**Background**

A garden-tool brand that sells online wants a robotic lawn mower for private gardens. It mows unattended inside a boundary wire and drives itself to a dock to charge. It arrives by parcel and the owner sets it up alone, so transit damage, water inside and parts that only a workshop can change all come back as returns.

**Goals**

- Sweep at least 300 m² of path an hour on a level lawn, and mow for 70 minutes on a charge.
- Climb a 20° grass slope.
- Cut at any height from 25 to 50 mm, set by hand without tools.
- Notice a knock from any side, and notice being lifted.
- Have a stop control on top that takes a 200 N blow from a flat hand. The blades stand still within 2 s.
- Let the owner change blades and battery with common hand tools.
- Be carried in one hand, with the blades facing away from the body.

**Constraints**

- Volume: 12,000 a year.
- Factory cost below €420, for a shop price near €1,400.
- At most 700 mm long, 620 mm wide and 320 mm high; at most 13.5 kg.
- Blade tips at least 140 mm inside the mower's outer edge, seen from above.
- Protection to IP24; seasons of sun, rain and wet clippings.
- Battery below 100 Wh, so that parcel carriers take it under their lighter rules.
- The dock exists. The mower enters it nose first and meets two contact springs 72 mm apart, centred 84 mm above the ground, which supply 25.2 V at 3.6 A.
- Safety to IEC 60335-2-107.
- Survive a 600 mm drop in its carton.

**Design reasoning**

**What the lawn asks for**

The dock's 25.2 V suits six lithium-ion cells in series. Two strings of 2.2 Ah cells give 22.2 V × 4.4 Ah = 98 Wh. Three would give 147 Wh and break the parcel limit; one gives 49 Wh, or 42 W over 70 minutes, which is too little to cut with. With two strings the mower may draw 84 W on average. Cells of 1.8 Ah would allow only 68 W, less than the blade motor takes at its rated load.

I take a 220 mm cut and 220 mm drive wheels at 48 rpm, which is 0.55 m/s. That is the motors' speed at 24 V. If it falls in proportion when the pack is down to 18 V, it is still 0.41 m/s, and 0.22 × 0.41 × 3,600 = 325 m² an hour. A wider cut would only spend energy.

**Wheels, blades and the gap between them**

Two driven rear wheels steer by their speed difference, and two casters carry the nose. A steered axle needs a linkage and a wide turn at the wire. A single middle caster needs a 130 mm circle to swing in, but only 88 mm lies between the holder of the charging contacts and the blade guard, so the mower would grow longer to save one caster.

The blade disc turns between the axles. The body is 550 mm wide, which puts the blade tips 165 mm inside its edge.

**A 20° slope**

I reckon with 12.1 kg, or 119 N. The slope pulls 41 N and rolling on grass takes about a tenth of the weight, 12 N. Each wheel needs 53 / 2 × 0.11 = 2.9 N m. The bought gearmotor, a 25 W brushless motor with a 72:1 planetary reducer, gives 3.6 N m rated and 6 N m peak. If one wheel must push alone for a moment it needs 5.8 N m, too near the peak to count on while the rolling resistance is a guess; that has to be measured on grass.

The wheel's middle plane stands 59 mm out from the gearbox's face, too far for a gearbox shaft to carry. A separate stainless shaft therefore runs in two 15 × 24 × 5 bearings, 19 mm apart. With half the mower on one wheel, the outer bearing sees 60 × 54 / 19 = 170 N. Across the slope, 20 N sideways at the tread adds 20 × 110 / 19 = 116 N. The static rating is around 1 kN. The key passes 6 N m at a 4 mm radius, 1,500 N on about 10 × 1.2 mm, or 125 MPa. Motor, brake, housing, shaft and seals form a cartridge that slides into the side of the chassis and is held by four screws.

Shorted windings only slow a wheel, so a mower left on a steep bank would creep. Each gearmotor is therefore bought with a spring-applied brake. If one wheel must hold alone it needs 41 × 0.11 / 72 = 0.06 N m. The brake gives 0.08, or 5.8 N m at the wheel, which stays inside the gearbox's peak. It closes when the wheels stand or the power fails. Each takes 5 W to release and a quarter of that to stay open, 2.5 W for both. The brakes are 30 mm long and leave 38 mm between them, where the buzzer's lead comes up.

**Feeling a knock from any side**

A bump bar feels only the front. Watching motor current means pushing first: at rated torque the wheels press with 65 N. So the whole outer shell floats on four ball-ended posts, centred by rubber boots. With 64 mm between ball centres and 9° of lean, it moves 10 mm each way. Rubber buffers come in after 4 mm, fore and aft. The studs also rise 8 mm in their posts, which shows a lift. Magnets in the shell work Hall sensors under the chassis lid, so no hole is needed there.

The top shell and covers are moulded in ASA, which stands up to sun. The bumper is unfilled PP, which gives under knocks and drops; it must be bought in a UV-stabilised grade. Three covers hinge on top: one over the height knob, one over the keys, and the red stop bar between them. Cost decides that all three use the same moulded bracket and the same pin, so one mould does the work of three.

**A blade motor that goes up and down**

Raising the whole chassis would adjust four wheels at once and would carry the charging contacts through the same travel. They are 19 mm tall and would miss the dock. So only the cutter moves. A 56 W motor stands upright and drives the disc directly. Its cup hangs from a carrier on two 8 mm rods. The left rod guides in a 37 mm sleeve; the right one lies in slots 0.7 mm wider each way and only stops rotation, so moulding spread cannot bind it. A Tr14×3 screw moves the carrier 40 mm in 13⅓ turns. Its lead angle is about 4.4°, below the friction angle of steel on acetal, about 8.5° at a coefficient of 0.15, so it holds at rest without a lock. Whether the blades' vibration can turn it is to be tested.

The motor takes 3.2 A × 22.2 V = 71 W and gives 0.24 N m at 2,200 rpm, 55 W. The other 16 W must leave a closed space, so the cup is die-cast aluminium, and vanes on the disc blow over its face, inside the guard's 58 mm hole. Its sides can only warm the tub's air, so the motor's temperature at rated load has to be measured. A rubber bellows closes the gap to the chassis.

The three stamped 420 steel blades swing back when they hit something. Each weighs about 7.7 g and pulls outward with 35 N. If one is lost, that force bends the 10 mm motor shaft over 30 mm, about 11 MPa.

**A dry box that can be opened**

At 12,000 a year a mould is worth its price, so tub and lid are moulded, in PP-GF30. PA6-GF30 is stiffer, but it costs more and takes up water, so I keep it for smaller loaded parts: drive housings, caster forks and wheels, carrier and disc. The tub's caster bearing seats are bored after moulding. A 5 mm foam gasket is squeezed to 3 mm under fourteen lid screws. Shafts in 303 steel are turned, pins and studs are headed, and seals are cut or pressed. One O-ring size serves both drive housings and the motor cup, and one key size serves wheels and blade hub, which also helps the cost.

The stop bar opens two sealed switches at 2.7° and frees the panel hatch at 3.4°. An open switch, a cut lead or an unplugged one clears a latch that shorts the windings of all three motors, without the controller.

Leads run along both walls of the tub. The blade motor's lead hangs in a loop for the 40 mm of travel, and the stop lead in another for the shell's float. The panel's flat cable is 420 mm long, so it can be plugged in with the lid beside the tub.

**Putting it together and taking it apart**

Casters and drive cartridges go into the tub first, then the bellows and cutter, boards and harness, and the lid. Knob, battery, handle, wheels, guard, disc and blades follow. The shell is built aside, its stop lead is plugged in, and it snaps onto the four studs. The battery leaves downward after four screws and has no lead to unplug. Each blade is held by one hex-socket screw. The carrying handle is screwed to the chassis, because the shell only snaps on with rubber sockets, which should not bear the mower's weight.

**Check against the brief**

- Swept path: met, about 325 m²/h with a low pack on level ground.
- 70 minutes: to be tested. It holds only while the average draw stays below 84 W. The blade motor alone takes 71 W at its rated load; with all three motors at theirs, 6.2 A × 22.2 V = 138 W, and 2.5 W for the brakes, the pack lasts about 42 minutes. So the controller slows the blades when the average passes 84 W. Whether they still cut well then is to be tested too.
- 20° slope: torque met, 2.9 N m of 3.6. Grip on wet grass is to be tested. Where the slope begins, a level rim under the long tail that the handle needs (see Carrying), 209 mm behind the axle and 65 mm below it, would dig in 209 × sin 20° + 65 × cos 20° − 110 = 23 mm. So the rim rises at 20° behind the wheels, 34 mm in all, and clears the ground by 10 mm. The handle's bar clears it by only 3 mm, which a wheel can lose by sinking into turf, so the bar must sit higher. The nose misses: as the casters meet a sharp foot of the slope, the ground under its rim has already risen 131 × tan 20° = 48 mm, and the rim is at 45. It must be raised too.
- Cutting height: met, 20 to 60 mm. Thirteen turns are slow, which is the price of a screw that holds itself.
- Knock and lift: the lift is missed, and so is a low knock from behind; other knocks are to be tested. With its rising rim the bumper's tail ends 78 mm above the ground, so a stone 58 to 78 mm high passes under it and meets the handle's bar, which feels nothing. The bar must be made to feel a push from behind; until then, the mower should back up only along the path it came by. The travel is there, 10 mm and 8 mm; the trigger points are to be tested. Both signals pass through the controller, unlike the stop bar's. Lifting by the handle raises no stud, so the blades may still turn. The handle must open a switch in the stop line, and so must each stud as it rises. The present sensors can't clear the latch themselves: they feel knocks too, and a knock would then stop the mowing until the owner enters the PIN. Still to be worked out are a grip that moves under the hand, with a sealed switch and its lead into the tub, and a switch at each post that feels the stud rise but not lean.
- 200 N blow: to be tested. The hinge pin reaches about 115 MPa under a central blow, and up to twice that if one lug takes it all. Annealed 304 yields at about 210 MPa, so the pin must be ordered work-hardened or made thicker.
- Blades still within 2 s: to be tested.
- Blades and battery: met, with a hex key and a screwdriver.
- Carrying: the rear handle holds the chassis nose down, and the blades face away from the body if the mower's top is turned to the leg. Its grip and strength are to be tested. The fingers have 41 mm between bar and tub, and the thumb about 34 mm between bar and bumper. Nose down, the shell can slide 10 mm and leave the thumb 24 mm. With the bar 15 mm and the bumper's tail 35 mm further forward, only 26 and 4 mm would be left.
- Size: met, 668 × 550 × 283 mm. Mass: met, 12.1 kg.
- Blade tips: met, 155 mm with the shell pushed fully in.
- IP24, seasons outdoors and the carton drop: to be tested. The carton should bear on the chassis, not the shell.
- IEC 60335-2-107: missed until every lift stops the blades, which needs the switches named above; the rest is to be tested.
- Battery: met, 98 Wh.
- Dock: met. The contacts are 72 mm apart and span 74 to 93 mm above ground.
- Factory cost: not costed, so €420 isn't shown; moulds, bought parts and assembly must be priced before release. The shared bracket, pins, seals and keys and the PP-GF30 chassis serve it.

**What may still cut**

The model that follows has no switches yet for the handle and the studs. They hold up its release.

design.py (build123d, millimetres) builds the pieces and their assembly, and ends with product, the parts list, where each made piece names the folder of its shop programs. Its other words: bodies: what moves as one, the first standing still; joins: how the copies of a body hold; joints: a tree, each at 0 in the pose drawn; after: joints that move first; holds_by: the pair that keeps a setting, or hand, or load; stops: copies that meet at the end of a range; loops: pins that close a linkage; couples: gears, screws, belts and cables; followers: pushed along until they touch; rolls: how it runs on the floor; springs: their two ends; cables: drawn only; order: each copy with the way it comes from, and how far; show: about six seconds of the product at work; along: threaded on before the wire is fixed; bends: pressed aside as the other moves; yearly: how many are made in a year; spec: the ratings, loads, sizes and flows of such a product; drives: what moves each axis. Part 1 of 4:

FILE: design.py
"""Boundary-wire robotic lawn mower: a sealed chassis on two drive wheels and two casters, under a floating shell. The nose points to -y."""

import math
from bisect import bisect
from functools import cache
from itertools import accumulate

from build123d import *


# ---------------------------------------------------------------- sizes

DRAFT = math.tan(math.radians(0.7))  # bosses, ribs and pockets
WALL_DRAFT = math.tan(math.radians(1.5))  # deep walls of the chassis
PILOT, CLEAR, BOSS, GRIP = 3.3, 4.6, 8.4, 14.5  # 4.2 thread-forming screws: pilot, clearance, boss, depth
WIDE_CLEAR = 5.4  # for the same screws where two large mouldings meet, whose shrinkage differs
SMALL_PILOT, SMALL_BOSS, SMALL_GRIP = 2.3, 6, 8.6  # 2.9 thread-forming screws
MAGNET_D, MAGNET_H = 10, 3
LEAD_IN = 0.5  # at the mouth of each seat that a bearing, rod or stem is pushed into
PCB = 1.6

# Skin. Rows: y, height of the spine, fall of the crown at x = CROWN_X, rise of the haunch, extra height of the shoulder.
ROOF = [(-320, 136, 46, 3, 5), (-240, 182, 46, 13, -3), (-160, 218, 47, 19, -10), (-80, 244, 47, 21, -16), (0, 261, 43, 19, -11),
        (80, 270, 34, 12, 2), (160, 265, 26, 5, 12), (240, 232, 21, 2, 12), (320, 163, 18, 2, -1)]
FLANK = [(-320, 0.29, 34), (0, 0.28, 36), (320, 0.18, 30)]  # y, lean of the side, size of its blend into the roof
CROWN_X, SHOULDER_X, SHOULDER_W, HAUNCH_W = 200, 150, 100, 45
VALLEY_FRONT, VALLEY_REAR = (93, -240), (142, 160)  # the crease at the foot of each haunch
HAUNCH_START, HAUNCH_RUN = -274, 58
# Plan outlines: half width, nose, tail, y of the widest place, fullness (across, along) ahead of it and behind it.
TOP_PLAN, TOP_PLAN_Z = (259, -286, 338, 16, (2.5, 3.7), (3, 6.5)), 140
BUMPER_PLAN = (275, -313, 357, 30, (2.3, 4.4), (2.8, 8))
SKIN, BUMPER_WALL = 3, 4
FOOT_Z, FOOT_EDGE = 45, (2, 6)  # lower rim of the bumper, and its tuck (in, up)
TAIL_RISE = (261, math.tan(math.radians(20)))  # from this y the rim rises, to clear the ground at the foot of a slope
SEAM_Z, SEAM_LEVEL_TO, SEAM_R, SEAM_GAP = 143.5, 60, 750, 0.8  # the seam is level, then sweeps up to the tail
CREASE_DROP, CREASE_SHARE = 45, (0.09, 0.3, 0.12)  # below the seam; its share of the bumper's lean at nose, side and tail
LEDGE = 8
SLOT_W, SLOT_TOP, SLOT_BOTTOM = 152, 97, 58  # charging slot
SHELL_SCREWS = [(70, -255), (183, -205), (234, -100), (238, -5), (178, 266), (120, 276)]  # each side

# Centre strip: half outline from the tip back, and where its covers part.
STRIP = [(0, -201), (24, -194), (43, -177), (58, -151), (69, -122), (85, -50), (94, 30), (98, 86), (101, 180), (101, 250), (100, 325)]
STRIP_Z, STRIP_GAP, STRIP_BEVEL, PROUD, COVER = 240, 1.5, (6, 7, 12), 2, 2.7
TIP_END, FRONT_HATCH, STOP_BAR, PANEL_HATCH, REAR_PANEL_START = -124, (-122, 29), (31, 83.8), (88.3, 242), 243.5
STOP_RISE, STOP_BASE_W, STOP_TOP_W, STOP_TOP = 11, 128, 102, (46, 70)
NOTCH_R, NOTCH_Y, NOTCH_FLOOR = 18, 26, 252
NOTCH_DRAIN, NOTCH_DRAIN_D = (11.5, 22.5), 3
TIP_FLOOR, WELL_FLOOR, BEAM_FLOOR, TAIL_FLOOR = 191, 220, 226, 189  # floors of the recess
FLOOR_STEPS, TAIL_OPEN = (-102.5, 50, 119, 247), 278
PANEL_WINDOW, KNOB_WINDOW, DRAIN_Y, DRAIN_D = (172, 124, 238), 74, 92, 8
TIP_DRAIN = (0, -190)  # rain leaves the recess under the tip insert
TIP_SCREW, REAR_SCREW = (22, -146), (60, 263)
HATCH_REST, HATCH_PAD, HATCH_PAD_PEG = (94, 231), (9, 18), (2, 8, 6)  # a rubber pad under each rear corner of the panel hatch, and the peg that it grips
HATCH_FLANGE, HATCH_FLANGE_H, HATCH_RIB = ((96, 116), (98, 219)), 7, (6, 122, 152)  # under the panel hatch: a flange along each side, two short ribs in the middle
HINGE_H, HINGE_D, HINGE_ROD_L, HINGE_BASE, HINGE_SCREW_X = 34, 4, 102, 2.5, 30
HINGE_POINT = (0.9, 1.4)  # the rod's ends find the four holes
CHEEK_X, CHEEK_R, LUG_X, LUG_T, HINGE_SEAT = 44.2, 4.5, 47.9, 3.2, 4.1
HINGE_CLIP, HINGE_CLIP_X = (3.2, 7, 0.6), 42.5  # DIN 6799 3.2, inside each cheek
FRONT_HINGE, STOP_HINGE, PANEL_HINGE = (-109, TIP_FLOOR + HINGE_H), (40, WELL_FLOOR + HINGE_H), (110, BEAM_FLOOR + HINGE_H)
FRONT_OPEN, STOP_PRESS, PANEL_OPEN = 81.5, 6, 96.5
# Two barbed arms of the stop bar hold two tongues of the panel hatch. The faces that meet lie along the arms' swing.
LATCH_X, LATCH_Y, LATCH_Z, LATCH_LAP, LATCH_END, LATCH_SLOT = 66, 107.7, 236, 4, 115, (6, 77, 115.6)
LATCH_LEAN = (STOP_HINGE[1] - LATCH_Z - LATCH_LAP / 2) / (LATCH_Y - STOP_HINGE[0])
BUMP_MAGNET, BUMP_MAGNET_Z = (54, 64), 213.5
# Three sealed microswitches ride on the shell with the covers that work them, so its float doesn't alter their stroke. Two fingers of the stop bar
# and a lug of the panel hatch hold them shut; the bar's open at 2.7 degrees, before its barbs let the hatch go at 3.4
LIMIT_CASE, LIMIT_HOLES = (20, 10.2, 6.4), (9.5, 2.9, 2.35)  # holes: pitch, height above the foot, size
LIMIT_PLUNGER, LIMIT_TRAVEL, LIMIT_HELD = (2.5, 2.4, 3), 2.2, 1.5  # plunger: offset, size, free height; it makes contact at 0.8 of its travel
LIMIT_BOSS, LIMIT_PILOT, LIMIT_Z = 5, 1.75, BEAM_FLOOR + 4  # for 2.2 thread-forming screws
PLUNGER_Z = LIMIT_Z + LIMIT_CASE[2] / 2
STOP_FINGER, HATCH_FINGER_Y, STOP_LEAD_AT = (26, 60), 98.6, (-86, 64)
BUFFER, BUFFER_WALL, BUFFER_Z = (60, 12, 10), 3, 196  # a rubber D ahead of and behind the lid's tower, met after 4 of the shell's 10 of travel
CATCH_MAGNET_Y, CATCH_MAGNET_Z, CATCH_WALL = 17, 246, 3.5  # the wall between the two magnets sets their pull, about 5 N
STOP_SPRING_Y, STOP_SPRING = 72, dict(wire=0.9, outer=12, active_coils=10, free_length=52, fitted_length=36)
COIL_X, COIL_R, COIL_WIRE, COIL_TURNS, COIL_PITCH, COIL_LEGS = 20, 3.6, 1, 10.25, 1.1, (29, 26)  # the panel hatch's spring

# Chassis. Outlines are hulls of circles (x, y, r), given for the left side.
TUB = [(40, -191, 24), (84, -10, 40), (100, 188, 24), (62, 234, 24)]
TUB_WALL, FLOOR_Z, TROUGH_Z, TROUGH_Y, DECK_Z, RIM_Z = 4, 98, 72, 111, 147, 150
GROOVE, RIM_W, GASKET_W, GASKET_H = (2, 6.5), 8.5, 4, 5
LID_SCREWS = [(30, -228), (88, -164), (113, -90), (137, -10), (137, 95), (133, 205), (55, 271)]
LID_WALL, PAN_Z, TOWER_Z, CONSOLE_Z = 3, 160, 210, 213
TOWER = [(30, -69, 16), (64, -42, 17), (57, 214, 16)]
CONSOLE = [(54, 122, 16), (54, 212, 16)]
DISPLAY_Y, DISPLAY_VIEW, DISPLAY_PANE, DISPLAY, PANE_SEAL, PANE_R = 145, (78, 40), (86, 48, 1), (86, 48, 9), 1, 3
KEY_ROWS, KEY_COLUMNS = (182, 196, 210), (12, -2.5, -17)
KEYS = [(53, 185, 203, 16), (30, 184, 184, 14), (30, 202, 202, 14), (-32, 182, 196, 10), (-32, 210, 210, 9), (-52, 182, 182, 12), (-52, 202, 202, 19),
        *[(x, y, y, 9) for y in KEY_ROWS for x in KEY_COLUMNS]]  # x, from y, to y, width; a long key works two switches
KEYMAT, SWITCH_H = (130, 171, 218), 5
KEYMAT_RIB, KEYMAT_GROOVE = (1.5, 1.2), (1.2, 1.6)  # width and height: the mat's rib is squeezed by a fifth between the groove's sides
PANEL_BOARD, PANEL_BOARD_Z, PANEL_SCREWS = (132, 40, 226), 200, [(38, 46), (57, 126), (57, 163), (34, 222)]
BOARD_Z, MAIN_BOARD, MAIN_BOARD_Y, MAIN_SCREWS = 110.5, (208, 68), 71, [(x, y) for x in (-99, 0, 99) for y in (-29, 29)]
SENSOR_BOARD, SENSOR_SCREW_X, FRONT_SENSOR_Y = (96, 22), 22, -184
BATTERY, BATTERY_Y, PAD, STRAP_W, STRAP_SCREW_X = (114, 68, 42), 207, 3, 46, 69  # twelve 18650 cells
BAY, BAY_R, BAY_SCREW = (115, 69), 1.5, (40, 46)  # the pack comes out through the trough's floor
PACK_PLUG, PACK_PLUG_AT, PACK_SOCKET, PACK_FLOAT = (16, 7, 11), (14, -28.5), (20, 11, 16), 0.5  # the pack has no lead: a plug on its top enters a socket that floats in the holder
HANDLE, HANDLE_BAR, HANDLE_SCREWS = (176, 197, 317, 24), (16, 14, 3), [(80, 206), (80, 228)]  # width, from y, to y, corners; the bar's width, height and wall
SOCKETS = {"battery": (14, 26), "switch": (-13, 26), "left motor": (74, 25), "right motor": (-76, 25), "blade motor": (-38, -25),
           "charge": (32, 26), "front sensor": (-98, -12), "rear sensor": (48, 27), "panel": (24, -27), "buzzer": (-24.5, 28)}  # on the main board
PANEL_SOCKET, STOP_LEAD_SOCKET, SOCKET_H = (0, 100), (-45, 84), 10
CABLE_PEGS = [(66, -135), (98, -30)]
SWITCH_AT, VENT_AT, BUZZER_AT, BUZZER_D, BUZZER_H = (-100, 192), (100, 192), (0, 138), 16, 16
GROMMET_HOLE, GROMMET_PANEL, GROMMET_FLANGE = 8, 1.5, (12, 1.8)
STOP_SOCKET_AT, STOP_SOCKET_HOLE, STOP_SOCKET_FLANGE, STOP_SOCKET_TAIL = (-103, 80), 10.2, (13, 3), 12  # M8 A-coded, IEC 61076-2-104, in the lid
STOP_PLUG_THREAD, STOP_PLUG_D, STOP_PLUG_BEND, STOP_PLUG_ARM = (8, 6.5), 12.5, 19, 24
CONTACT_X, CONTACT_Y, CONTACT_Z, CONTACT_W, CONTACT_H, CONTACT_T = 36, -268, 74, 10, 19, 0.8
HOLDER_SCREW, HOLDER_BACK, HOLDER_MOUTH, HOLDER_Z, GROMMET_Y = (20, -205), (68, -238), (82, -284), 51, -163

# Shell posts
POSTS = [(165, -90), (-165, -90), (148, 238), (-148, 238)]
POST_Z, POST_L, POST_BALL_R, POST_D, POST_TOP, STUD_D, STUD_BALL_R = 124, 64, 7, 10, 45, 6, 5.5
POST_TILT, POST_LIFT, POST_WELL_R, CAP_SCREW_R, CAP_T, CAP_NECK_R, BOOT_TOP, STUD_NECK, SOCKET_D, SOCKET_SEAT = 9, 8, 21.5, 16, 2.5, 9.5, 38, 7.6, 16, -3.5
BOOT_STRETCH = 0.5  # the boot's bore is so much a side under the cap's neck and the post
POST_DRAIN_X, POST_DRAIN_D = 18.5, 5  # two drains in the floor of each post's well, under notches of its cap

# Drive. Lengths run outward from the gearbox's face.
AXLE_Y, WHEEL_R, SEAT_X = 148, 110, 142
GEAR_D, GEAR_L, MOTOR_L, GEAR_PCD, GEAR_SHAFT_D, GEAR_SHAFT_L, GEAR_BOSS_D, GEAR_BOSS_H = 42, 48, 45, 35, 8, 20, 25, 2.5
BRAKE_D, BRAKE_L = 37, 30  # on the motor's end; slimmer, so that the lead passes the seat's bore beside it
KEY_W, KEY_L, KEY_AT, KEY_DEPTHS = 3, 16, 11.2, (1.8, 1.4)  # DIN 6885 A, one size up, as gear motors of this size have it; its keyways in shaft and hub
FLANGE, FLANGE_T, FLANGE_SCREWS, SEAT_BORE = 66, 4, 52, 48
AXLE_D, AXLE_BEARING, AXLE_BEARINGS_AT, SEAL_AT, SEAL_W = 15, (15, 24, 5), (2.5, 21.5), 28.5, 7
HUB_AT, HUB_T, HUB_D, HUB_BORE, HUB_FLATS, DOGS, DOG_H = 38, 5, 44, 13, 11, 6, 3
STUB_D, STUB_END, AXLE_SET_SCREW_AT = 10, 64, 14.5
WHEEL_W, RIM_R, WHEEL_WALL, TREAD, LUGS = 34, 99, 4, 5.5, 18
NAVE_R, NAVE_H, WHEEL_CAP_T, WHEEL_CAP_GRIP = (23, 25.5), 26, 2, 8  # the ring round the wheel nut, and its cap

# Casters
CASTER_X, CASTER_Y, TRAIL, CASTER_R, CASTER_W = 130, -198, 25, 40, 30
CASTER_SEAT = 21.96  # for a 608 bearing
CASTER_BEARING, CROWN_Z, STEM_BEARINGS_Z, FORK_X, FORK_T, PIN_D = (8, 22, 7), 85, (103, 140), 17.8, 4.4, 8

# Cutter, drawn at a cut of 40
BLADE_Y, CUT_D, CUT_Z, CUT_TRAVEL, BLADES = -32, 220, 40, 20, 3
BLADE_PIVOT_R, BLADE_W, BLADE_T, BLADE_BEVEL, SHOULDER_D = 70, 20, 1.2, 25, 6
DISC_Z, DISC_D, DISC_T, VANES, VANE_H, DISC_SCREW_R = 42, 172, 3.5, 6, 12, 16.5
SPINDLE_D, SPINDLE_SHOULDER, SPINDLE_KEY_Z, CUTTER_HUB = 10, 14, 57, (44, 8, 23, 22)  # hub: flange, its thickness, boss, height
SPINDLE_WASHER, SPINDLE_TAPPED = (4.3, 15, 2), 10  # an M4 end screw draws the keyed hub against the shaft's shoulder
INSERT_HOLE, INSERT_L, INSERT_BOSS = 5.6, 8, (12.6, 9.5)  # M4 heat-set inserts, 6.3 over their knurls
CUP_Z, CUP_TOP, CUP_R, CUP_WALL, CUP_EAR_R, GUARD_SCREW_R, GUARD_R = 68, 175, 42, 3, 50.5, 35.6, 118
BLADE_MOTOR, BLADE_MOTOR_PCD, BLADE_MOTOR_BOSS = (57, 57), 38, 25
WELL_R, WELL_Z, RING_SCREW_R, RING_T = 56, 116, 67, 4  # a ring clamps the bellows on the well's rim
ROD_X, ROD_D, ROD_Z, ROD_L, ROD_STOP_Z = 69, 8, 106.8, 100, 121  # the rods are captive between the tub and the lid
ROD_SLOT = 0.7  # each way: the left rod guides; the right one lies in slots of the carrier and the lid, and only stops the turning
LEAD_D, LEAD_PITCH, LEAD_END_Z, LEAD_COLLAR_Z, JOURNAL_D, KNOB_FLATS, LEAD_TOP_Z = 14, 3, 150, 203, 12, 9, 228  # Tr14x3
NUT_FLANGE, NUT_BODY, NUT_TOP, NUT_PCD, KNOB_D, KNOB_Z, KNOB_H = (42, 3.5), (19, 18), 5, 32, 46, 216, 22
THRUST_PAD = (90, 1.5)  # on the lid, round the screw: it takes the screw's push at the end stops
GAUGE_AT, GAUGE_D, GAUGE_HEAD, GAUGE_STEP, GAUGE_RING = (25, 25), 4, (6, 1.5), 5, (3.6, 0.5)  # a rod on the carrier rises beside the knob, with a ring for each 5 of height
GAUGE_SEAT, GAUGE_BOSS_H, GAUGE_WINDOW = GAUGE_D + 0.15, 5, 30  # its hole and boss in the carrier, and the window round it in the shell


# ---------------------------------------------------------------- shapes that many pieces use

def both(points):
    """Each place and its mirror image across the middle."""
    return [(s * p[0], *p[1:]) for p in points for s in (1, -1)]


def around(left):
    """A whole outline, counter-clockwise, from its left side."""
    return [*left, *[(-p[0], *p[1:]) for p in reversed(left) if p[0]]]


def polar(r, count, start=0):
    return [(r * math.cos(a), r * math.sin(a)) for k in range(count) for a in [math.radians(start + 360 * k / count)]]


def cone(at, z0, d0, z1, d1):
    (z0, d0), (z1, d1) = sorted([(z0, d0), (z1, d1)])
    base = Plane((at[0], at[1], z0))
    return Solid.make_cylinder(d0 / 2, z1 - z0, base) if d0 == d1 else Solid.make_cone(d0 / 2, d1 / 2, z1 - z0, base)


def pin(at, d, z0, z1):
    return cone(at, z0, d, z1, d)


def boss(at, d, tip, root, draft=DRAFT):
    """d across at its tip, and wider by the draft toward its root."""
    return cone(at, tip, d, root, d + 2 * draft * abs(root - tip))


def lead_in(at, d, mouth, way, size=LEAD_IN):
    return cone(at, mouth, d + 2 * size, mouth + way * size, d)


def slotted(at, d, z0, z1, grow0=0, grow1=None):
    """A rod's hole, drawn out along x."""
    return prism([(at[0] + s * ROD_SLOT, at[1], d / 2) for s in (1, -1)], z0, z1, grow0, grow1)


def grommet_seat(at, face, back):
    """A hole in a wall that is thinned from its back to the grommet's groove."""
    return [pin(at, GROMMET_HOLE, face, back), boss(at, GROMMET_FLANGE[0] + 2, face + math.copysign(GROMMET_PANEL, back - face), back)]


def pilot(at, mouth, end, d=PILOT):
    """A drafted hole for a thread-forming screw."""
    return cone(at, mouth, d, end, d - 2 * DRAFT * abs(end - mouth))


def magnet_pocket(at, mouth, way):
    return cone(at, mouth, MAGNET_D + 0.25, mouth + way * MAGNET_H, MAGNET_D + 0.1)


def cross_pin(y, z, d, x0, x1):
    return Solid.make_cylinder(d / 2, abs(x1 - x0), Plane((min(x0, x1), y, z), z_dir=(1, 0, 0)))


def brick(x0, x1, y0, y1, z0, z1):
    return Solid.make_box(abs(x1 - x0), abs(y1 - y0), abs(z1 - z0), Plane((min(x0, x1), min(y0, y1), min(z0, z1))))


def turned(*profile):
    """A profile of (r, z) revolved about z."""
    return Solid.revolve(Face(Wire.make_polygon([(r, 0, z) for r, z in profile])), 360, Axis.Z)


def slab(profile, x0, x1):
    """A side profile of (y, z) extruded across."""
    return Solid.extrude(Face(Wire.make_polygon([(x0, y, z) for y, z in profile])), (x1 - x0, 0, 0))


def hull(circles, z=0, grow=0):
    """The outline drawn taut round circles (x, y, r), listed counter-clockwise."""
    ways = [math.atan2(b[1] - a[1], b[0] - a[0]) - math.acos((a[2] - b[2]) / math.dist(a[:2], b[:2])) for a, b in zip(circles, [*circles[1:], circles[0]])]
    on = lambda c, way: (c[0] + (c[2] + grow) * math.cos(way), c[1] + (c[2] + grow) * math.sin(way), z)
    edges = []
    for k, c in enumerate(circles):
        came, goes = ways[k - 1], ways[k]
        edges.append(Edge.make_three_point_arc(on(c, came), on(c, came + (goes - came) % math.tau / 2), on(c, goes)))
        edges.append(Edge.make_line(on(c, goes), on(circles[(k + 1) % len(circles)], goes)))
    return Wire(edges)


def prism(circles, z0, z1, grow0=0, grow1=None):
    """A hull between two heights, grown by so much at each."""
    if grow1 is None:
        return Solid.extrude(Face(hull(circles, z0, grow0)), (0, 0, z1 - z0))
    return Solid.make_loft([hull(circles, z0, grow0), hull(circles, z1, grow1)], ruled=True)


def corners(w, y0, y1, r):
    """The circles of a rounded rectangle, w wide."""
    return around([(w / 2 - r, y0 + r, r), (w / 2 - r, y1 - r, r)])


def rib(a, b, t, tip, root, draft=DRAFT):
    """A drafted wall from a to b, t thick at its tip."""
    along = (Vector(*b) - Vector(*a)).normalized()
    side = Vector(-along.Y, along.X)
    level = lambda z, g: Wire.make_polygon([Vector(*p, z) + along * g * e + side * (t / 2 + g) * s for p, e, s in ((a, -1, -1), (b, 1, -1), (b, 1, 1), (a, -1, 1))])
    return Solid.make_loft([level(root, draft * abs(root - tip)), level(tip, 0)], ruled=True)


def flatted(at, d, flats, z0, z1):
    """A round with two flats, square to x."""
    return pin(at, d, z0, z1) & brick(at[0] - flats / 2, at[0] + flats / 2, at[1] - d, at[1] + d, z0, z1)


# ---------------------------------------------------------------- the skin

def fair(rows, column):
    """The batten curve through one column of evenly spaced rows."""
    step, v, n = rows[1][0] - rows[0][0], [r[column] for r in rows], len(rows)
    bend = [0] * n
    for _ in range(30):
        for k in range(1, n - 1):
            bend[k] = (6 * (v[k - 1] - 2 * v[k] + v[k + 1]) - bend[k - 1] - bend[k + 1]) / 4

    def at(y):
        k = min(max(int((y - rows[0][0]) // step), 0), n - 2)
        t = (y - rows[k][0]) / step
        return v[k] * (1 - t) + v[k + 1] * t + (((1 - t) ** 3 - (1 - t)) * bend[k] + (t ** 3 - t) * bend[k + 1]) / 6
    return at


spine, fall, haunch, shoulder = (fair(ROOF, k) for k in (1, 2, 3, 4))
lean, blend = fair(FLANK, 1), fair(FLANK, 2)


def ease(t):
    t = min(max(t, 0), 1)
    return t * t * (3 - 2 * t)


def crossing(f, inside, outside):
    """Where f changes from negative to positive."""
    a, b = f(inside), f(outside)
    for k in range(60):
        mid = (inside + outside) / 2 if k < 3 or k % 4 == 0 else inside - a * (outside - inside) / (b - a)
        if abs(value := f(mid)) < 1e-5:
            break
        inside, a, outside, b = (mid, value, outside, b) if value < 0 else (inside, a, mid, value)
    return mid


def valley(y):
    (x0, y0), (x1, y1) = VALLEY_FRONT, VALLEY_REAR
    return x1 - (x1 - x0) * ((y1 - y) / (y1 - y0)) ** 2


def steep(y):
    return math.hypot(1, spine(y + 0.5) - spine(y - 0.5))


def roof(x, y):
    t = min(max((abs(x) - valley(y)) / HAUNCH_W, 0), 1)
    swell = haunch(y) * (0.1 + 0.9 * ease((y - HAUNCH_START) / HAUNCH_RUN)) * (1 - (1 - t) ** 3 * (1 + 1.5 * t))
    return spine(y) - fall(y) * (x / CROWN_X) ** 2 + swell + shoulder(y) * ease((abs(x) - SHOULDER_X) / SHOULDER_W)


def reach(plan, x, y):
    """How far out a place lies in a plan outline: 0 in the middle, 1 on it."""
    half, nose, tail, widest, ahead, behind = plan
    (p, q), length = (ahead, widest - nose) if y < widest else (behind, tail - widest)
    u, v = abs(x) / half + 1e-9, abs(y - widest) / length + 1e-9
    k = max(u, v)
    for _ in range(4):
        a, b = (u / k) ** p, (v / k) ** q
        k *= (a + b) ** ((a + b) / (p * a + q * b))
    return k


def above_skin(x, y, z):
    """Roof and flank, blended: negative inside the top shell."""
    a, b, k = (z - roof(x, y)) / steep(y), (reach(TOP_PLAN, x, y) - 1) * TOP_PLAN[0] + lean(y) * (z - TOP_PLAN_Z), blend(y)
    return max(a, b) + (max(k - abs(a - b), 0) / k) ** 3 * k / 6


def skin_z(x, y):
    return crossing(lambda z: above_skin(x, y, z), 60, 330)


def seam_z(y):
    return SEAM_Z + SEAM_R - math.sqrt(SEAM_R ** 2 - max(y - SEAM_LEVEL_TO, 0) ** 2)


def below_seam(rise=0, far=420):
    """All that lies under the seam, raised by so much."""
    at = lambda y: (-far, y, seam_z(y) + rise)
    side = Wire([Edge.make_line(at(-far), at(SEAM_LEVEL_TO)), Edge.make_three_point_arc(at(SEAM_LEVEL_TO), at(far / 2), at(far)),
                 *Wire.make_polygon([at(far), (-far, far, -100), (-far, -far, -100), at(-far)], close=False).edges()])
    return Solid.extrude(Face(side), (2 * far, 0, 0))


def spaced(points, count):
    """Points at even steps along a fine line."""
    run = [0, *accumulate(math.dist(a, b) for a, b in zip(points, points[1:]))]
    spots = [(bisect(run, s := run[-1] * k / count) - 1, s) for k in range(1, count)]
    return [points[0], *(tuple(a + (b - a) * (s - run[i]) / (run[i + 1] - run[i]) for a, b in zip(points[i], points[i + 1])) for i, s in spots), points[-1]]


@cache
def arches(count=41, hub=(10, -130), fan=(-49.5, 45.5), base=100):
    """The top shell's sections, in planes that fan out from nose to tail: (point, way inward) over the crown and down one haunch."""
    out = []
    for k in range(count):
        tilt = math.radians(fan[0] + (fan[1] - fan[0]) * k / (count - 1))
        up, foot = Vector(0, math.sin(tilt), math.cos(tilt)), (hub[0] + (base - hub[1]) * math.tan(tilt), base)
        place = lambda x, h: (x, foot[0] + h * up.Y, foot[1] + h * up.Z)
        height = lambda x: crossing(lambda h: above_skin(*place(x, h)), 0, 260 if abs(tilt) < 0.6 else 130)

        def on_ray(angle):
            r = crossing(lambda r: above_skin(*place(r * math.cos(angle), r * math.sin(angle))), 0, min(300, height(0) * 1.3 / max(math.sin(angle), 0.01)))
            return r * math.cos(angle), r * math.sin(angle)

        def with_normal(x, h, side):
            d, here = 0.02, above_skin(*place(x, h))
            gx = (above_skin(*place(x + 2 * side * d, h)) - above_skin(*place(x + side * d, h))) / (side * d) if side else (above_skin(*place(x + d, h)) - above_skin(*place(x - d, h))) / (2 * d)
            _, y, z = place(x, h)
            normal = Vector(gx, (above_skin(x, y + d, z) - here) / d, (above_skin(x, y, z + d) - here) / d).normalized()
            flat = Vector(normal.X, 0, 0) + up * normal.dot(up)
            return Vector(x, y, z), flat / -flat.dot(flat)

        crease = crossing(lambda x: x - valley(place(x, height(x))[1]), 50, 150)
        start = math.atan2(height(crease), crease)
        fine = [on_ray(start * (1 - j / 90)) for j in range(91)]
        flank = [on_ray(math.atan2(h, x)) for x, h in spaced(fine, 22)[1:]]
        out.append(([with_normal(crease * j / 4, height(crease * j / 4), 0) for j in range(5)], [with_normal(x, h, 0) for x, h in flank]))
    return out


def smooth(points):
    return Edge.make_spline(points, parameters=list(range(len(points))))


@cache
def dome(depth=0):
    """The top shell as a solid, so far under its skin."""
    sections = []
    for middle, flank in arches():
        middle, flank = ([p + way * depth for p, way in part] for part in (middle, flank))
        other = lambda part: [Vector(-p.X, p.Y, p.Z) for p in reversed(part)]
        side = [middle[-1], *flank]
        sections.append(Wire([smooth(other(side)), smooth([*other(middle[1:]), *middle]), smooth(side), Edge.make_line(side[-1], other(side)[0])]))
    return Solid.make_loft(sections)


@cache
def crown(depth, half=135):
    """The middle of the roof alone, so far under the skin: the covers of the centre strip are cut from it."""
    sections = []
    for y in range(-240, 331, 30):
        top = [(x, y, spine(y) - fall(y) * (x / CROWN_X) ** 2 - depth * steep(y)) for x in (-half, 0, half)]
        sections.append(Wire([smooth(top), *Wire.make_polygon([top[-1], (half, y, 110), (-half, y, 110), top[0]], close=False).edges()]))
    return Solid.make_loft(sections)


def strip_outline(grow, height):
    """The outline at height(x, y), grown by so much and by its draft."""
    line = [Vector(*p) for p in [*[(-x, y) for x, y in reversed(STRIP[1:])], *STRIP]]
    steps = [0, *accumulate((b - a).length for a, b in zip(line, line[1:]))]
    base = Edge.make_spline(line, parameters=steps)
    spots = [(p, base.tangent_at(p), z, grow + DRAFT * (z - STRIP_Z)) for p in line for z in [height(p.X, p.Y)]]
    points = [p + Vector(way.Y * out, -way.X * out, z) for p, way, z, out in spots]
    return Wire([Edge.make_spline(points, parameters=steps), Edge.make_line(points[-1], points[0])])


@cache
def strip(wall):
    """The recess of the centre strip, grown by a wall. Its edge is bevelled round the tip, and the bevel runs out beside the front hatch."""
    depth, out, rise = STRIP_BEVEL
    foot = lambda x, y: roof(x, y) - wall / 3 - depth * (1 - 1.6 * ease((y + 80) / 160))
    return Solid.make_loft([strip_outline(wall, lambda x, y: 140), strip_outline(wall, foot), strip_outline(wall + out, lambda x, y: foot(x, y) + rise), strip_outline(wall + out, lambda x, y: 305)], ruled=True)


def cover_plan(y0, y1):
    return Solid.extrude(Face(strip_outline(DRAFT * (STRIP_Z - 165) - STRIP_GAP, lambda x, y: 165)), (0, 0, 135)) & brick(-150, 150, y0, y1, 160, 305)


@cache
def bumper_lines(count=72):
    """Round the bumper from the tail: the way out from the middle, the foot's and the seam's distance along it, the seam's height, the crease's share."""
    out = []
    for k in range(count):
        angle = math.tau * k / count
        dx, dy, turn = -math.sin(angle), math.cos(angle), math.cos(angle) ** 2
        foot = crossing(lambda r: reach(BUMPER_PLAN, r * dx, r * dy) - 1, 150, 450)
        seam = crossing(lambda r: above_skin(r * dx, r * dy, seam_z(r * dy)), 150, 400)
        out.append((Vector(dx, dy), foot, seam + 1, seam_z(seam * dy), CREASE_SHARE[1] * (1 - turn) + CREASE_SHARE[2 if dy > 0 else 0] * turn))
    return out


def ring(place):
    """A closed line round the bumper; place gives (distance, height, inset) from the foot, seam, seam's height and crease's share."""
    spots = [(way, *place(*line)) for way, *line in bumper_lines()]
    points = [way * r + Vector(0, 0, z) for way, r, z, _ in spots]
    along = [points[(k + 1) % len(points)] - points[k - 1] for k in range(len(points))]
    points = [p + Vector(-t.Y, t.X).normalized() * spot[3] for p, t, spot in zip(points, along, spots)]
    return Wire([Edge.make_spline(points, periodic=True, parameters=list(range(len(points) + 1)))])


@cache
def skirt(depth=0):
    """The bumper as a solid, so far under its skin: a near upright band to the crease, and a leaning one to above the seam."""
    belt, over = FOOT_Z + FOOT_EDGE[1], 1.2

    def lower(t):
        return ring(lambda foot, seam, z, share: (foot - (foot - seam) * share * (0.7 * t + 0.3 * t * t), belt + (z - CREASE_DROP - belt) * t, depth))

    def upper(t):
        slant = lambda foot, seam, share: math.hypot(1, (foot - seam) * (1 - share) / CREASE_DROP * min(t * 2, 1))
        return ring(lambda foot, seam, z, share: (foot - (foot - seam) * (share + (1 - share) * (0.7 * t + 0.3 * t * t)), z - CREASE_DROP * (1 - t), depth * slant(foot, seam, share)))

    bottom = ring(lambda foot, *_: (foot, FOOT_Z - 5 * bool(depth), depth - 0.2 if depth else FOOT_EDGE[0]))
    top = ring(lambda foot, seam, *_: (seam - 30, 230, depth))
    bands = [[bottom, lower(0)], [lower(t / 2) for t in range(3)], [lower(1), *(upper(over * t / 3) for t in (1, 2, 3))], [upper(over), top]]
    return Solid(Shell([Face(bottom), *(f for band in bands for f in Shell.make_loft(band).faces()), Face(top)])).fix()


# ---------------------------------------------------------------- the floating shell

def over_floor(drop=0):
    """All that lies above the stepped floor of the recess, lowered by so much."""
    levels, line = (TIP_FLOOR, WELL_FLOOR, BEAM_FLOOR, WELL_FLOOR, TAIL_FLOOR), []
    for y, before, after in zip(FLOOR_STEPS, levels, levels[1:]):
        y += math.copysign(drop, after - before)
        line += [(y, before - drop), (y + 1, after - drop)]
    return slab([(-230, TIP_FLOOR - drop), *line, (340, TAIL_FLOOR - drop), (340, 310), (-230, 310)], -150, 150)


def shell_seat_z(at):
    """Where a boss of the top shell stands on the bumper."""
    return max(round(skin_z(*at)) - 22, round(seam_z(at[1])) + 2)


def floor_holes():
    """Screws that go up through the recess's floor: (place, floor)."""
    hinges = [(at, z - HINGE_H) for y, z in (FRONT_HINGE, STOP_HINGE, PANEL_HINGE) for at in both([(HINGE_SCREW_X, y)])]
    return [*hinges, *[(at, TIP_FLOOR) for at in both([TIP_SCREW])], *[(at, TAIL_FLOOR) for at in both([REAR_SCREW])]]


def limit_places():
    """Under the tip of each switch's plunger: the stop bar's two, and the panel hatch's, which faces the other way."""
    return [*[Pos(*at, LIMIT_Z) for at in both([STOP_FINGER])], Pos(-LUG_X, HATCH_FINGER_Y, LIMIT_Z) * Rot(0, 0, 180)]


LIMIT_TOP = LIMIT_PLUNGER[2] - LIMIT_HELD
LIMIT_FOOT = LIMIT_TOP + LIMIT_CASE[1]
LIMIT_SCREWS = [(LIMIT_PLUNGER[0] + s * LIMIT_HOLES[0] / 2, LIMIT_FOOT - LIMIT_HOLES[1]) for s in (1, -1)]


def limit_screws():
    return [tuple((place * Pos(*at)).position)[:2] for place in limit_places() for at in LIMIT_SCREWS]


def knob_window():
    return [(0, BLADE_Y, KNOB_WINDOW / 2), (GAUGE_AT[0], BLADE_Y + GAUGE_AT[1], GAUGE_WINDOW / 2)]


def buffer_seats():
    """On the two steps of the recess's floor that face the lid's tower."""
    steps = ((FLOOR_STEPS[0], TIP_FLOOR, 1), (FLOOR_STEPS[-1] + 1, TAIL_FLOOR, -1))
    return [Plane((0, y + way * (SKIN + (BUFFER_Z - low + SKIN) / (WELL_FLOOR - low)), BUFFER_Z), x_dir=(1, 0, 0), z_dir=(0, way * (WELL_FLOOR - low), -1)).location for y, low, way in steps]


def pad_peg(at, grow=0):
    t, length, high = HATCH_PAD_PEG
    return rib((at[0], at[1] - length / 2), (at[0], at[1] + length / 2), t + 2 * grow, WELL_FLOOR + high, WELL_FLOOR)


def latch_slots():
    w, y0, y1 = LATCH_SLOT
    return [(x - w / 2, x + w / 2, y0, y1) for x in (LATCH_X, -LATCH_X)]


def make_top_shell():
    socket_z = POST_Z + POST_L + SOCKET_SEAT
    with BuildPart() as room:
        add(dome(SKIN))
        add(strip(SKIN) & over_floor(SKIN), mode=Mode.SUBTRACT)
        add([boss(at, BOSS, shell_seat_z(at), 260) - pilot(at, shell_seat_z(at), 261) for at in both(SHELL_SCREWS)], mode=Mode.SUBTRACT)
        add([boss(at, SOCKET_D + 3.6, socket_z, 260) - pilot(at, socket_z, 270, SOCKET_D) for at in POSTS], mode=Mode.SUBTRACT)
    with BuildPart() as shell:
        add(dome())
        add(below_seam(SEAM_GAP), mode=Mode.SUBTRACT)
        add(room.part, mode=Mode.SUBTRACT)
        add(strip(0) & over_floor().fuse(brick(-150, 150, TAIL_OPEN, 340, 160, 200)), mode=Mode.SUBTRACT)
        # standing on the floor: the catch's tower, the stop spring's seat, pegs for the hatch's pads, bosses for the switches; hanging under it: magnet cups
        add([boss((0, CATCH_MAGNET_Y), MAGNET_D + 3.6, CATCH_MAGNET_Z, WELL_FLOOR), boss((0, STOP_SPRING_Y), 9.6, BEAM_FLOOR + 4, BEAM_FLOOR)])
        add([*[pad_peg(at) for at in both([HATCH_REST])], *[boss(at, LIMIT_BOSS, LIMIT_Z, BEAM_FLOOR) for at in limit_screws()]])
        add([boss(at, MAGNET_D + 3.6, BUMP_MAGNET_Z, BEAM_FLOOR - SKIN) for at in both([BUMP_MAGNET])])
        add([boss((0, CATCH_MAGNET_Y), MAGNET_D + 0.1, CATCH_MAGNET_Z - CATCH_WALL, WELL_FLOOR - SKIN), boss((0, STOP_SPRING_Y), 5, BEAM_FLOOR + 2, BEAM_FLOOR - SKIN)], mode=Mode.SUBTRACT)
        add([s for at in both([BUMP_MAGNET]) for s in (magnet_pocket(at, BUMP_MAGNET_Z, 1), boss(at, MAGNET_D - 2, BEAM_FLOOR - SKIN, BUMP_MAGNET_Z + MAGNET_H))], mode=Mode.SUBTRACT)
        add([prism(corners(*PANEL_WINDOW, 14), WELL_FLOOR - 4, WELL_FLOOR + 1), prism(knob_window(), WELL_FLOOR - 4, WELL_FLOOR + 1)], mode=Mode.SUBTRACT)
        add([*[pilot(at, LIMIT_Z, BEAM_FLOOR - SKIN, LIMIT_PILOT) for at in limit_screws()], *grommet_seat(STOP_LEAD_AT, BEAM_FLOOR, BEAM_FLOOR - SKIN),
             *[brick(*slot, BEAM_FLOOR - 4, BEAM_FLOOR + 1) for slot in latch_slots()]], mode=Mode.SUBTRACT)
        add([pin((0, DRAIN_Y), DRAIN_D, BEAM_FLOOR - 4, BEAM_FLOOR + 1), pin(TIP_DRAIN, DRAIN_D, TIP_FLOOR - 4, TIP_FLOOR + 1),
             *[pin(at, CLEAR, z - 4, z + 1) for at, z in floor_holes()]], mode=Mode.SUBTRACT)
    return shell.part


def charging_slot():
    """Straight on top, a bowl below, and flared toward the dock."""
    def mouth(y, grow):
        w, top, low = SLOT_W / 2 + grow, SLOT_TOP + grow / 4, SLOT_BOTTOM - grow
        bowl = [(-w, top), (-0.9 * w, top - 0.45 * (top - low)), (-0.72 * w, top - 0.85 * (top - low)), (-0.4 * w, low + 0.5), (0, low)]
        bowl = [(x, y, z) for x, z in [*bowl, *[(-x, z) for x, z in reversed(bowl[:-1])]]]
        return Wire([smooth(bowl), Edge.make_line(bowl[-1], bowl[0])])
    return Solid.make_loft([mouth(BUMPER_PLAN[1] - 47, 7), mouth(BUMPER_PLAN[1] + 23, -2.5)], ruled=True)


def bumper_tab(at):
    out = Vector(at[0] / 1.2, at[1]).normalized() * 45
    return [(*at, 9.5), (at[0] + out.X, at[1] + out.Y, 16)]


def make_bumper():
    with BuildPart() as opening:  # inside the ledge and its screw tabs
        add(Solid.extrude(Face(ring(lambda foot, seam, *_: (seam, 120, LEDGE))), (0, 0, 100)))
        add([prism(bumper_tab(at), 110, 230) for at in both(SHELL_SCREWS)], mode=Mode.SUBTRACT)
    with BuildPart() as bumper:
        add(skirt())
        add(below_seam(), mode=Mode.INTERSECT)
        add(skirt(BUMPER_WALL) & below_seam(-SKIN), mode=Mode.SUBTRACT)
        add(opening.part, mode=Mode.SUBTRACT)
        add(charging_slot(), mode=Mode.SUBTRACT)
        add(slab([*[(y, FOOT_Z + (y - TAIL_RISE[0]) * TAIL_RISE[1]) for y in (220, 400)], (400, 30)], -300, 300), mode=Mode.SUBTRACT)  # the rising rim of the tail
        add([boss(at, 14.5, shell_seat_z(at), 135) - below_seam(-1) for at in both(SHELL_SCREWS)])  # hollow towers under the top shell's bosses
        add([s for at in both(SHELL_SCREWS) for s in (boss(at, 9.6, shell_seat_z(at) - SKIN, seam_z(at[1]) - 7), pin(at, WIDE_CLEAR, shell_seat_z(at) - 4, 220))], mode=Mode.SUBTRACT)
    return bumper.part


def cover(y0, y1, hanging=(), hollows=()):
    """A cover of the centre strip."""
    with BuildPart() as room:
        add(crown(COVER - PROUD))
        add(list(hanging), mode=Mode.SUBTRACT)
    with BuildPart() as skin:
        add(crown(-PROUD))
        add(cover_plan(y0, y1), mode=Mode.INTERSECT)
        add([room.part, *hollows], mode=Mode.SUBTRACT)
    return skin.part


def screw_posts(at, floor):
    return [boss(p, BOSS, floor, 260) - pilot(p, floor, 261) for p in both([at])]


def lugs(hinge, profile, out=LUG_X):
    """Two drafted plates under a cover, so far out each side; the profile is measured from the pin."""
    y, z = hinge
    return [slab([(y + a, z + b) for a, b in profile], x - 4, x + 4) & rib((x, y - 40), (x, y + 80), LUG_T - 2 * DRAFT * 35, z - 35, z + 30) for x in (out, -out)]


def pin_holes(hinge, out=LUG_X):
    return [cross_pin(*hinge, HINGE_D + 0.25, s * (LUG_X - 3), s * (out + 3)) for s in (1, -1)]


def make_tip_insert():
    with BuildPart() as tip:
        add(cover(STRIP[0][1] - 5, TIP_END, screw_posts(TIP_SCREW, TIP_FLOOR)))
    return tip.part


def make_rear_panel():
    with BuildPart() as panel:
        add(cover(REAR_PANEL_START, 320, screw_posts(REAR_SCREW, TAIL_FLOOR)))
        add(below_seam(SEAM_GAP), mode=Mode.SUBTRACT)
    return panel.part


def finger_notch(grow=0):
    back = FRONT_HATCH[1] - 2.7 + grow
    return prism([(0, NOTCH_Y, NOTCH_R), (0, NOTCH_Y + 20, NOTCH_R)], NOTCH_FLOOR - grow, 290, grow - 1, grow + 1) & slab([(0, 240), (back - 0.6, 240), (back + 0.6, 290), (0, 290)], -30, 30)


def make_front_hatch():
    cup, seat = (0, CATCH_MAGNET_Y), CATCH_MAGNET_Z + 0.1
    under = [*lugs(FRONT_HINGE, [(-11, 14), (-5.5, -2), (-2.5, -5), (2.5, -5), (8, 0), (40, 22)]), finger_notch(2.2), boss(cup, MAGNET_D + 3.6, seat, NOTCH_FLOOR),
             *[rib((x, -92), (x, 22), 1.4, 238, 275) - crown(6) for x in (-60, 60)]]  # lugs, the notch's bowl, the catch magnet's cup, two ribs
    with BuildPart() as hatch:
        add(cover(*FRONT_HATCH, under))
        add(finger_notch(), mode=Mode.SUBTRACT)
        add([magnet_pocket(cup, seat, 1), *pin_holes(FRONT_HINGE), *[pin(at, NOTCH_DRAIN_D, NOTCH_FLOOR - 3, NOTCH_FLOOR) for at in both([NOTCH_DRAIN])]], mode=Mode.SUBTRACT)
    return hatch.part


def make_panel_hatch():
    y, z = PANEL_HINGE
    back, tip, finger, low, (rib_x, *rib_ends) = LATCH_Y - y, LATCH_Z - z, HATCH_FINGER_Y - y, PLUNGER_Z - z, HATCH_RIB
    under = [*lugs(PANEL_HINGE, [(finger - DRAFT * (16 - low), 16), (finger, low), (finger + 0.1, low - 1.5), (finger + 3.5, low - 1.5), (4, -5), (52, 4), (60, 16)]),  # drawn down into a finger for the switch
             *[rib(*[(s * u, v) for u, v in HATCH_FLANGE], 1, 228, 275) - crown(HATCH_FLANGE_H) for s in (1, -1)],
             *[rib(*[(s * rib_x, v) for v in rib_ends], 1.4, 258, 280) - crown(5) for s in (1, -1)],
             *lugs(PANEL_HINGE, [(-14, 16), (back - 6, tip + 1.5), (back, tip), (back + 6 * LATCH_LEAN, tip + 6), (12, 16)], LATCH_X),  # the latch's tongues
             rib((-34, y + COIL_LEGS[1] - 3), (34, y + COIL_LEGS[1] - 3), 1.8, z + COIL_R + COIL_WIRE / 2, 280),  # the spring presses here
             rib((-86, PANEL_HATCH[1] - 3), (86, PANEL_HATCH[1] - 3), 1.6, WELL_FLOOR + 3, 245)]  # drip lip
    with BuildPart() as hatch:
        add(cover(*PANEL_HATCH, under))
        add(pin_holes(PANEL_HINGE, LATCH_X), mode=Mode.SUBTRACT)
    return hatch.part


def make_hatch_pad():
    """Pushed onto its peg; the shut hatch presses 0.2 into its sloping top."""
    (x, y), (w, length) = HATCH_REST, HATCH_PAD
    top = [(v, spine(y + v) - fall(y + v) * ((x + w / 2) / CROWN_X) ** 2 - (COVER - PROUD) * steep(y + v) + 0.2) for v in (length / 2, -length / 2)]
    with BuildPart() as pad:
        add(slab([(-length / 2, WELL_FLOOR), (length / 2, WELL_FLOOR), *top], -w, w))
        add(prism(corners(w, -length / 2, length / 2, 1.5), WELL_FLOOR, WELL_FLOOR + 20, -0.05, -0.3), mode=Mode.INTERSECT)
        add(pad_peg((0, 0), -0.1), mode=Mode.SUBTRACT)
    return pad.part


def stop_hump(depth=0):
    """The raised middle of the stop bar, so far under its skin."""
    base, top, inset = spine(STOP_BAR[0]) + PROUD, spine(sum(STOP_TOP) / 2) + PROUD + STOP_RISE, depth * 1.5
    low, high = (STOP_BASE_W / 2, STOP_BAR[0] + 3, STOP_BAR[1] - 0.5), (STOP_TOP_W / 2, *STOP_TOP)

    def level(z):
        w, y0, y1 = (a + (b - a) * (z - base) / (top - base) for a, b in zip(low, high))
        return Wire.make_polygon([(-w + inset, y0 + inset, z), (w - inset, y0 + inset, z), (w - inset, y1 - inset, z), (-w + inset, y1 - inset, z)])
    return Solid.make_loft([level(base - 12), level(top + 2)], ruled=True) & crown(depth - PROUD - STOP_RISE)


def latch_arms():
    """They pass under the swing of the hatch's front edge; on shutting, the tongues ride over their ramps."""
    (y, z), edge, face, back, barb = STOP_HINGE, STOP_BAR[1], LATCH_Y + 0.05, LATCH_Z - 1, LATCH_Z + LATCH_LAP
    side = [(edge - 28, z + 20), (edge, BEAM_FLOOR), (LATCH_END - 0.4, BEAM_FLOOR), (LATCH_END, back), (LATCH_END - 5, barb), (face + LATCH_LAP * LATCH_LEAN, barb), (face - LATCH_LEAN, back),
            (edge + 14, back), (edge + 0.4, back + 12), (edge - 0.3, z + 20)]
    return lugs(STOP_HINGE, [(a - y, b - z) for a, b in side], LATCH_X)


def make_stop_bar():
    y, z = STOP_HINGE
    rear, press = STOP_BAR[1] - 1 - y, math.radians(STOP_PRESS)
    heel = (rear * math.sin(press) + BEAM_FLOOR - z) / math.cos(press)  # meets the floor when the bar is pressed home
    toe, seat, arms = HINGE_BASE - HINGE_H, BEAM_FLOOR + STOP_SPRING["fitted_length"], latch_arms()
    plates = lugs(STOP_HINGE, [(-8.6, 10.5), (-8, toe), (-5, toe), (6, -8), (26, -8), (rear - 6, heel + 1), (rear, heel), (rear + 0.6, 27), (8, 27)])
    face, low = STOP_FINGER[1] - y, PLUNGER_Z - z
    fingers = lugs(STOP_HINGE, [(8, 30), (face - 6, low - 3.7), (face - 2, low - 3.7), (face - 1.7 * DRAFT, low - 1.7), (face + DRAFT * (30 - low), 30)], STOP_FINGER[0])
    cup = boss((0, STOP_SPRING_Y), STOP_SPRING["outer"] + 4, seat - 3, 290) - pilot((0, STOP_SPRING_Y), seat - 3, 295, STOP_SPRING["outer"] - 2.2)
    with BuildPart() as room:
        add([crown(COVER - PROUD), stop_hump(COVER)])
        add([*plates, *arms, *fingers, cup], mode=Mode.SUBTRACT)  # lugs, latch arms, switch fingers, spring cup
    with BuildPart() as bar:
        add([crown(-PROUD), stop_hump()])
        add(cover_plan(*STOP_BAR), mode=Mode.INTERSECT)
        add([arm & brick(-80, 80, STOP_BAR[1] - 1, LATCH_END + 1, BEAM_FLOOR - 1, z + 13) for arm in arms])
        add(room.part, mode=Mode.SUBTRACT)
        add([pilot((0, STOP_SPRING_Y), seat - 3, seat, STOP_SPRING["outer"] + 0.9), *pin_holes(STOP_HINGE)], mode=Mode.SUBTRACT)
    return bar.part


def make_hinge_bracket(drilled=True):
    """The origin is on the pin; all three covers hang on one of these."""
    floor, top = -HINGE_H, HINGE_BASE - HINGE_H
    web = -COIL_R - COIL_WIRE / 2 - 1.1
    with BuildPart() as bracket:
        with BuildSketch(Plane.XY.offset(floor)):
            with Locations((0, -2.5)):
                RectangleRounded(2 * LUG_X + 9, 17, 2)
        extrude(amount=HINGE_BASE)
        for x in (CHEEK_X, -CHEEK_X):
            cheek = slab([(-CHEEK_R - 0.6, top), (CHEEK_R + 0.6, top), (CHEEK_R, 0), (-CHEEK_R, 0)], x - 3, x + 3).fuse(cross_pin(0, 0, 2 * CHEEK_R, x - 3, x + 3))
            add(cheek & rib((x, -10), (x, 10), 2.6, CHEEK_R + 0.5, top))
        add(rib((-CHEEK_X, web), (CHEEK_X, web), 2, top + 7.5, top))
        add([boss(at, BOSS, floor + GRIP, top) for at in both([(HINGE_SCREW_X, 0)])])
        add([pilot(at, floor, floor + GRIP) for at in both([(HINGE_SCREW_X, 0)])], mode=Mode.SUBTRACT)
        if drilled:
            add([cross_pin(0, 0, HINGE_SEAT, s * (CHEEK_X - 3), s * (CHEEK_X + 3)) for s in (1, -1)], mode=Mode.SUBTRACT)
            add([Rot(0, s * 90, 0) * lead_in((0, 0), HINGE_SEAT, CHEEK_X + 1.4, -1) for s in (1, -1)], mode=Mode.SUBTRACT)
    return bracket.part


HINGE_GROOVES = [(HINGE_CLIP[0], z, z + HINGE_CLIP[2] + 0.1) for z in (-HINGE_CLIP_X, HINGE_CLIP_X - HINGE_CLIP[2] - 0.1)]  # d, from, to


def hinge_rod_profile():
    r, half, (less, point) = HINGE_D / 2, HINGE_ROD_L / 2, HINGE_POINT
    return [(0, -half), (r - less, -half), (r, point - half), (r, half - point), (r - less, half), (0, half)]


def make_hinge_rod():
    with BuildPart() as rod:
        add(turned(*hinge_rod_profile()))
        add([pin((0, 0), 2 * HINGE_D, z0, z1) - pin((0, 0), d, z0, z1) for d, z0, z1 in HINGE_GROOVES], mode=Mode.SUBTRACT)
    return rod.part

def make_hatch_spring():
    """The coil lies along x; one leg points down, the other back under the hatch."""
    length, r = COIL_TURNS * COIL_PITCH, COIL_WIRE / 2
    with BuildPart() as spring:
        add(cross_pin(0, 0, 2 * COIL_R + COIL_WIRE - 0.04, -length / 2 - r, length / 2 + r))
        add(cross_pin(0, 0, 2 * COIL_R - COIL_WIRE + 0.04, -length, length), mode=Mode.SUBTRACT)
        add(pin((-length / 2 + 0.02, -COIL_R), COIL_WIRE, -COIL_LEGS[0], 0))
        add(Solid.make_cylinder(r, COIL_LEGS[1], Plane((length / 2 - 0.02, 0, COIL_R), z_dir=(0, 1, 0))))
    return spring.part


def make_stop_spring():
    with BuildPart() as spring:
        with BuildSketch():
            Circle(STOP_SPRING["outer"] / 2)
            Circle(STOP_SPRING["outer"] / 2 - STOP_SPRING["wire"], mode=Mode.SUBTRACT)
        extrude(amount=STOP_SPRING["fitted_length"])
    return spring.part


# ---------------------------------------------------------------- the chassis

def tub_body(inset=0, top=RIM_Z):
    """The tub as a solid, so far under its outside: a high floor over the cutter, a trough behind it for the drives and the battery."""
    low, grow = TROUGH_Z + inset, lambda z: TUB_WALL - inset - WALL_DRAFT * (RIM_Z - z)
    with BuildPart() as body:
        add(prism(around(TUB), low, top, grow(low), grow(top)))
        add(slab([(-300, 60), (TROUGH_Y + inset + 1, 60), (TROUGH_Y + inset, FLOOR_Z + inset), (-300, FLOOR_Z + inset)], -200, 200), mode=Mode.SUBTRACT)
        fillet([e for f in body.faces().filter_by(Plane.XY) if f.center().Z < top - 1 for e in f.edges() if abs(e.center().Y - TROUGH_Y - inset) > 0.1 or e.center().Z < FLOOR_Z], 5 - inset)
    return body.part


def wings():
    """The deck's outriggers, each as circles: over a caster and a front post, and round a rear post."""
    front, rear = POSTS[0], POSTS[2]
    left = [[(55, -205, 10), (CASTER_X, CASTER_Y, 19), (*front, POST_WELL_R + 7), (110, -20, 10)], [(110, 205, 10), (*rear, POST_WELL_R + 7), (70, 250, 10)]]
    return [*left, *[[(-x, y, r) for x, y, r in reversed(wing)] for wing in left]]


def cap_screws(post):
    return [(post[0], post[1] + s * CAP_SCREW_R) for s in (1, -1)]


POST_DRAINS = [(x + s * POST_DRAIN_X, y) for x, y in POSTS for s in (1, -1)]
SEAT_SCREWS = polar(FLANGE_SCREWS / math.sqrt(2), 4, 45)
RING_SCREWS = polar(RING_SCREW_R, 4, 45)


def board_screws():
    return [*[(x, MAIN_BOARD_Y + y) for x, y in MAIN_SCREWS], *both([(SENSOR_SCREW_X, FRONT_SENSOR_Y)])]


def bay_screws():
    x, y = BAY_SCREW
    return both([(x, BATTERY_Y - y), (x, BATTERY_Y + y)])


def motor_seat():
    """The ribbed tube that a drive cartridge slides into, along -z from the cartridge's face, with four corner bosses."""
    root = TUB[2][0] + TUB[2][2] + 0.7 - SEAT_X
    with BuildPart() as seat:
        add(boss((0, 0), SEAT_BORE + 7, 0, root))
        add([boss(at, BOSS, 0, root) for at in SEAT_SCREWS])
        add([rib((0, 0), at, 2.2, -1.5, root) for at in SEAT_SCREWS])
    return seat.part


def cartridge(side):
    return Location((side * SEAT_X, AXLE_Y, WHEEL_R), (0, side * 90, 0))
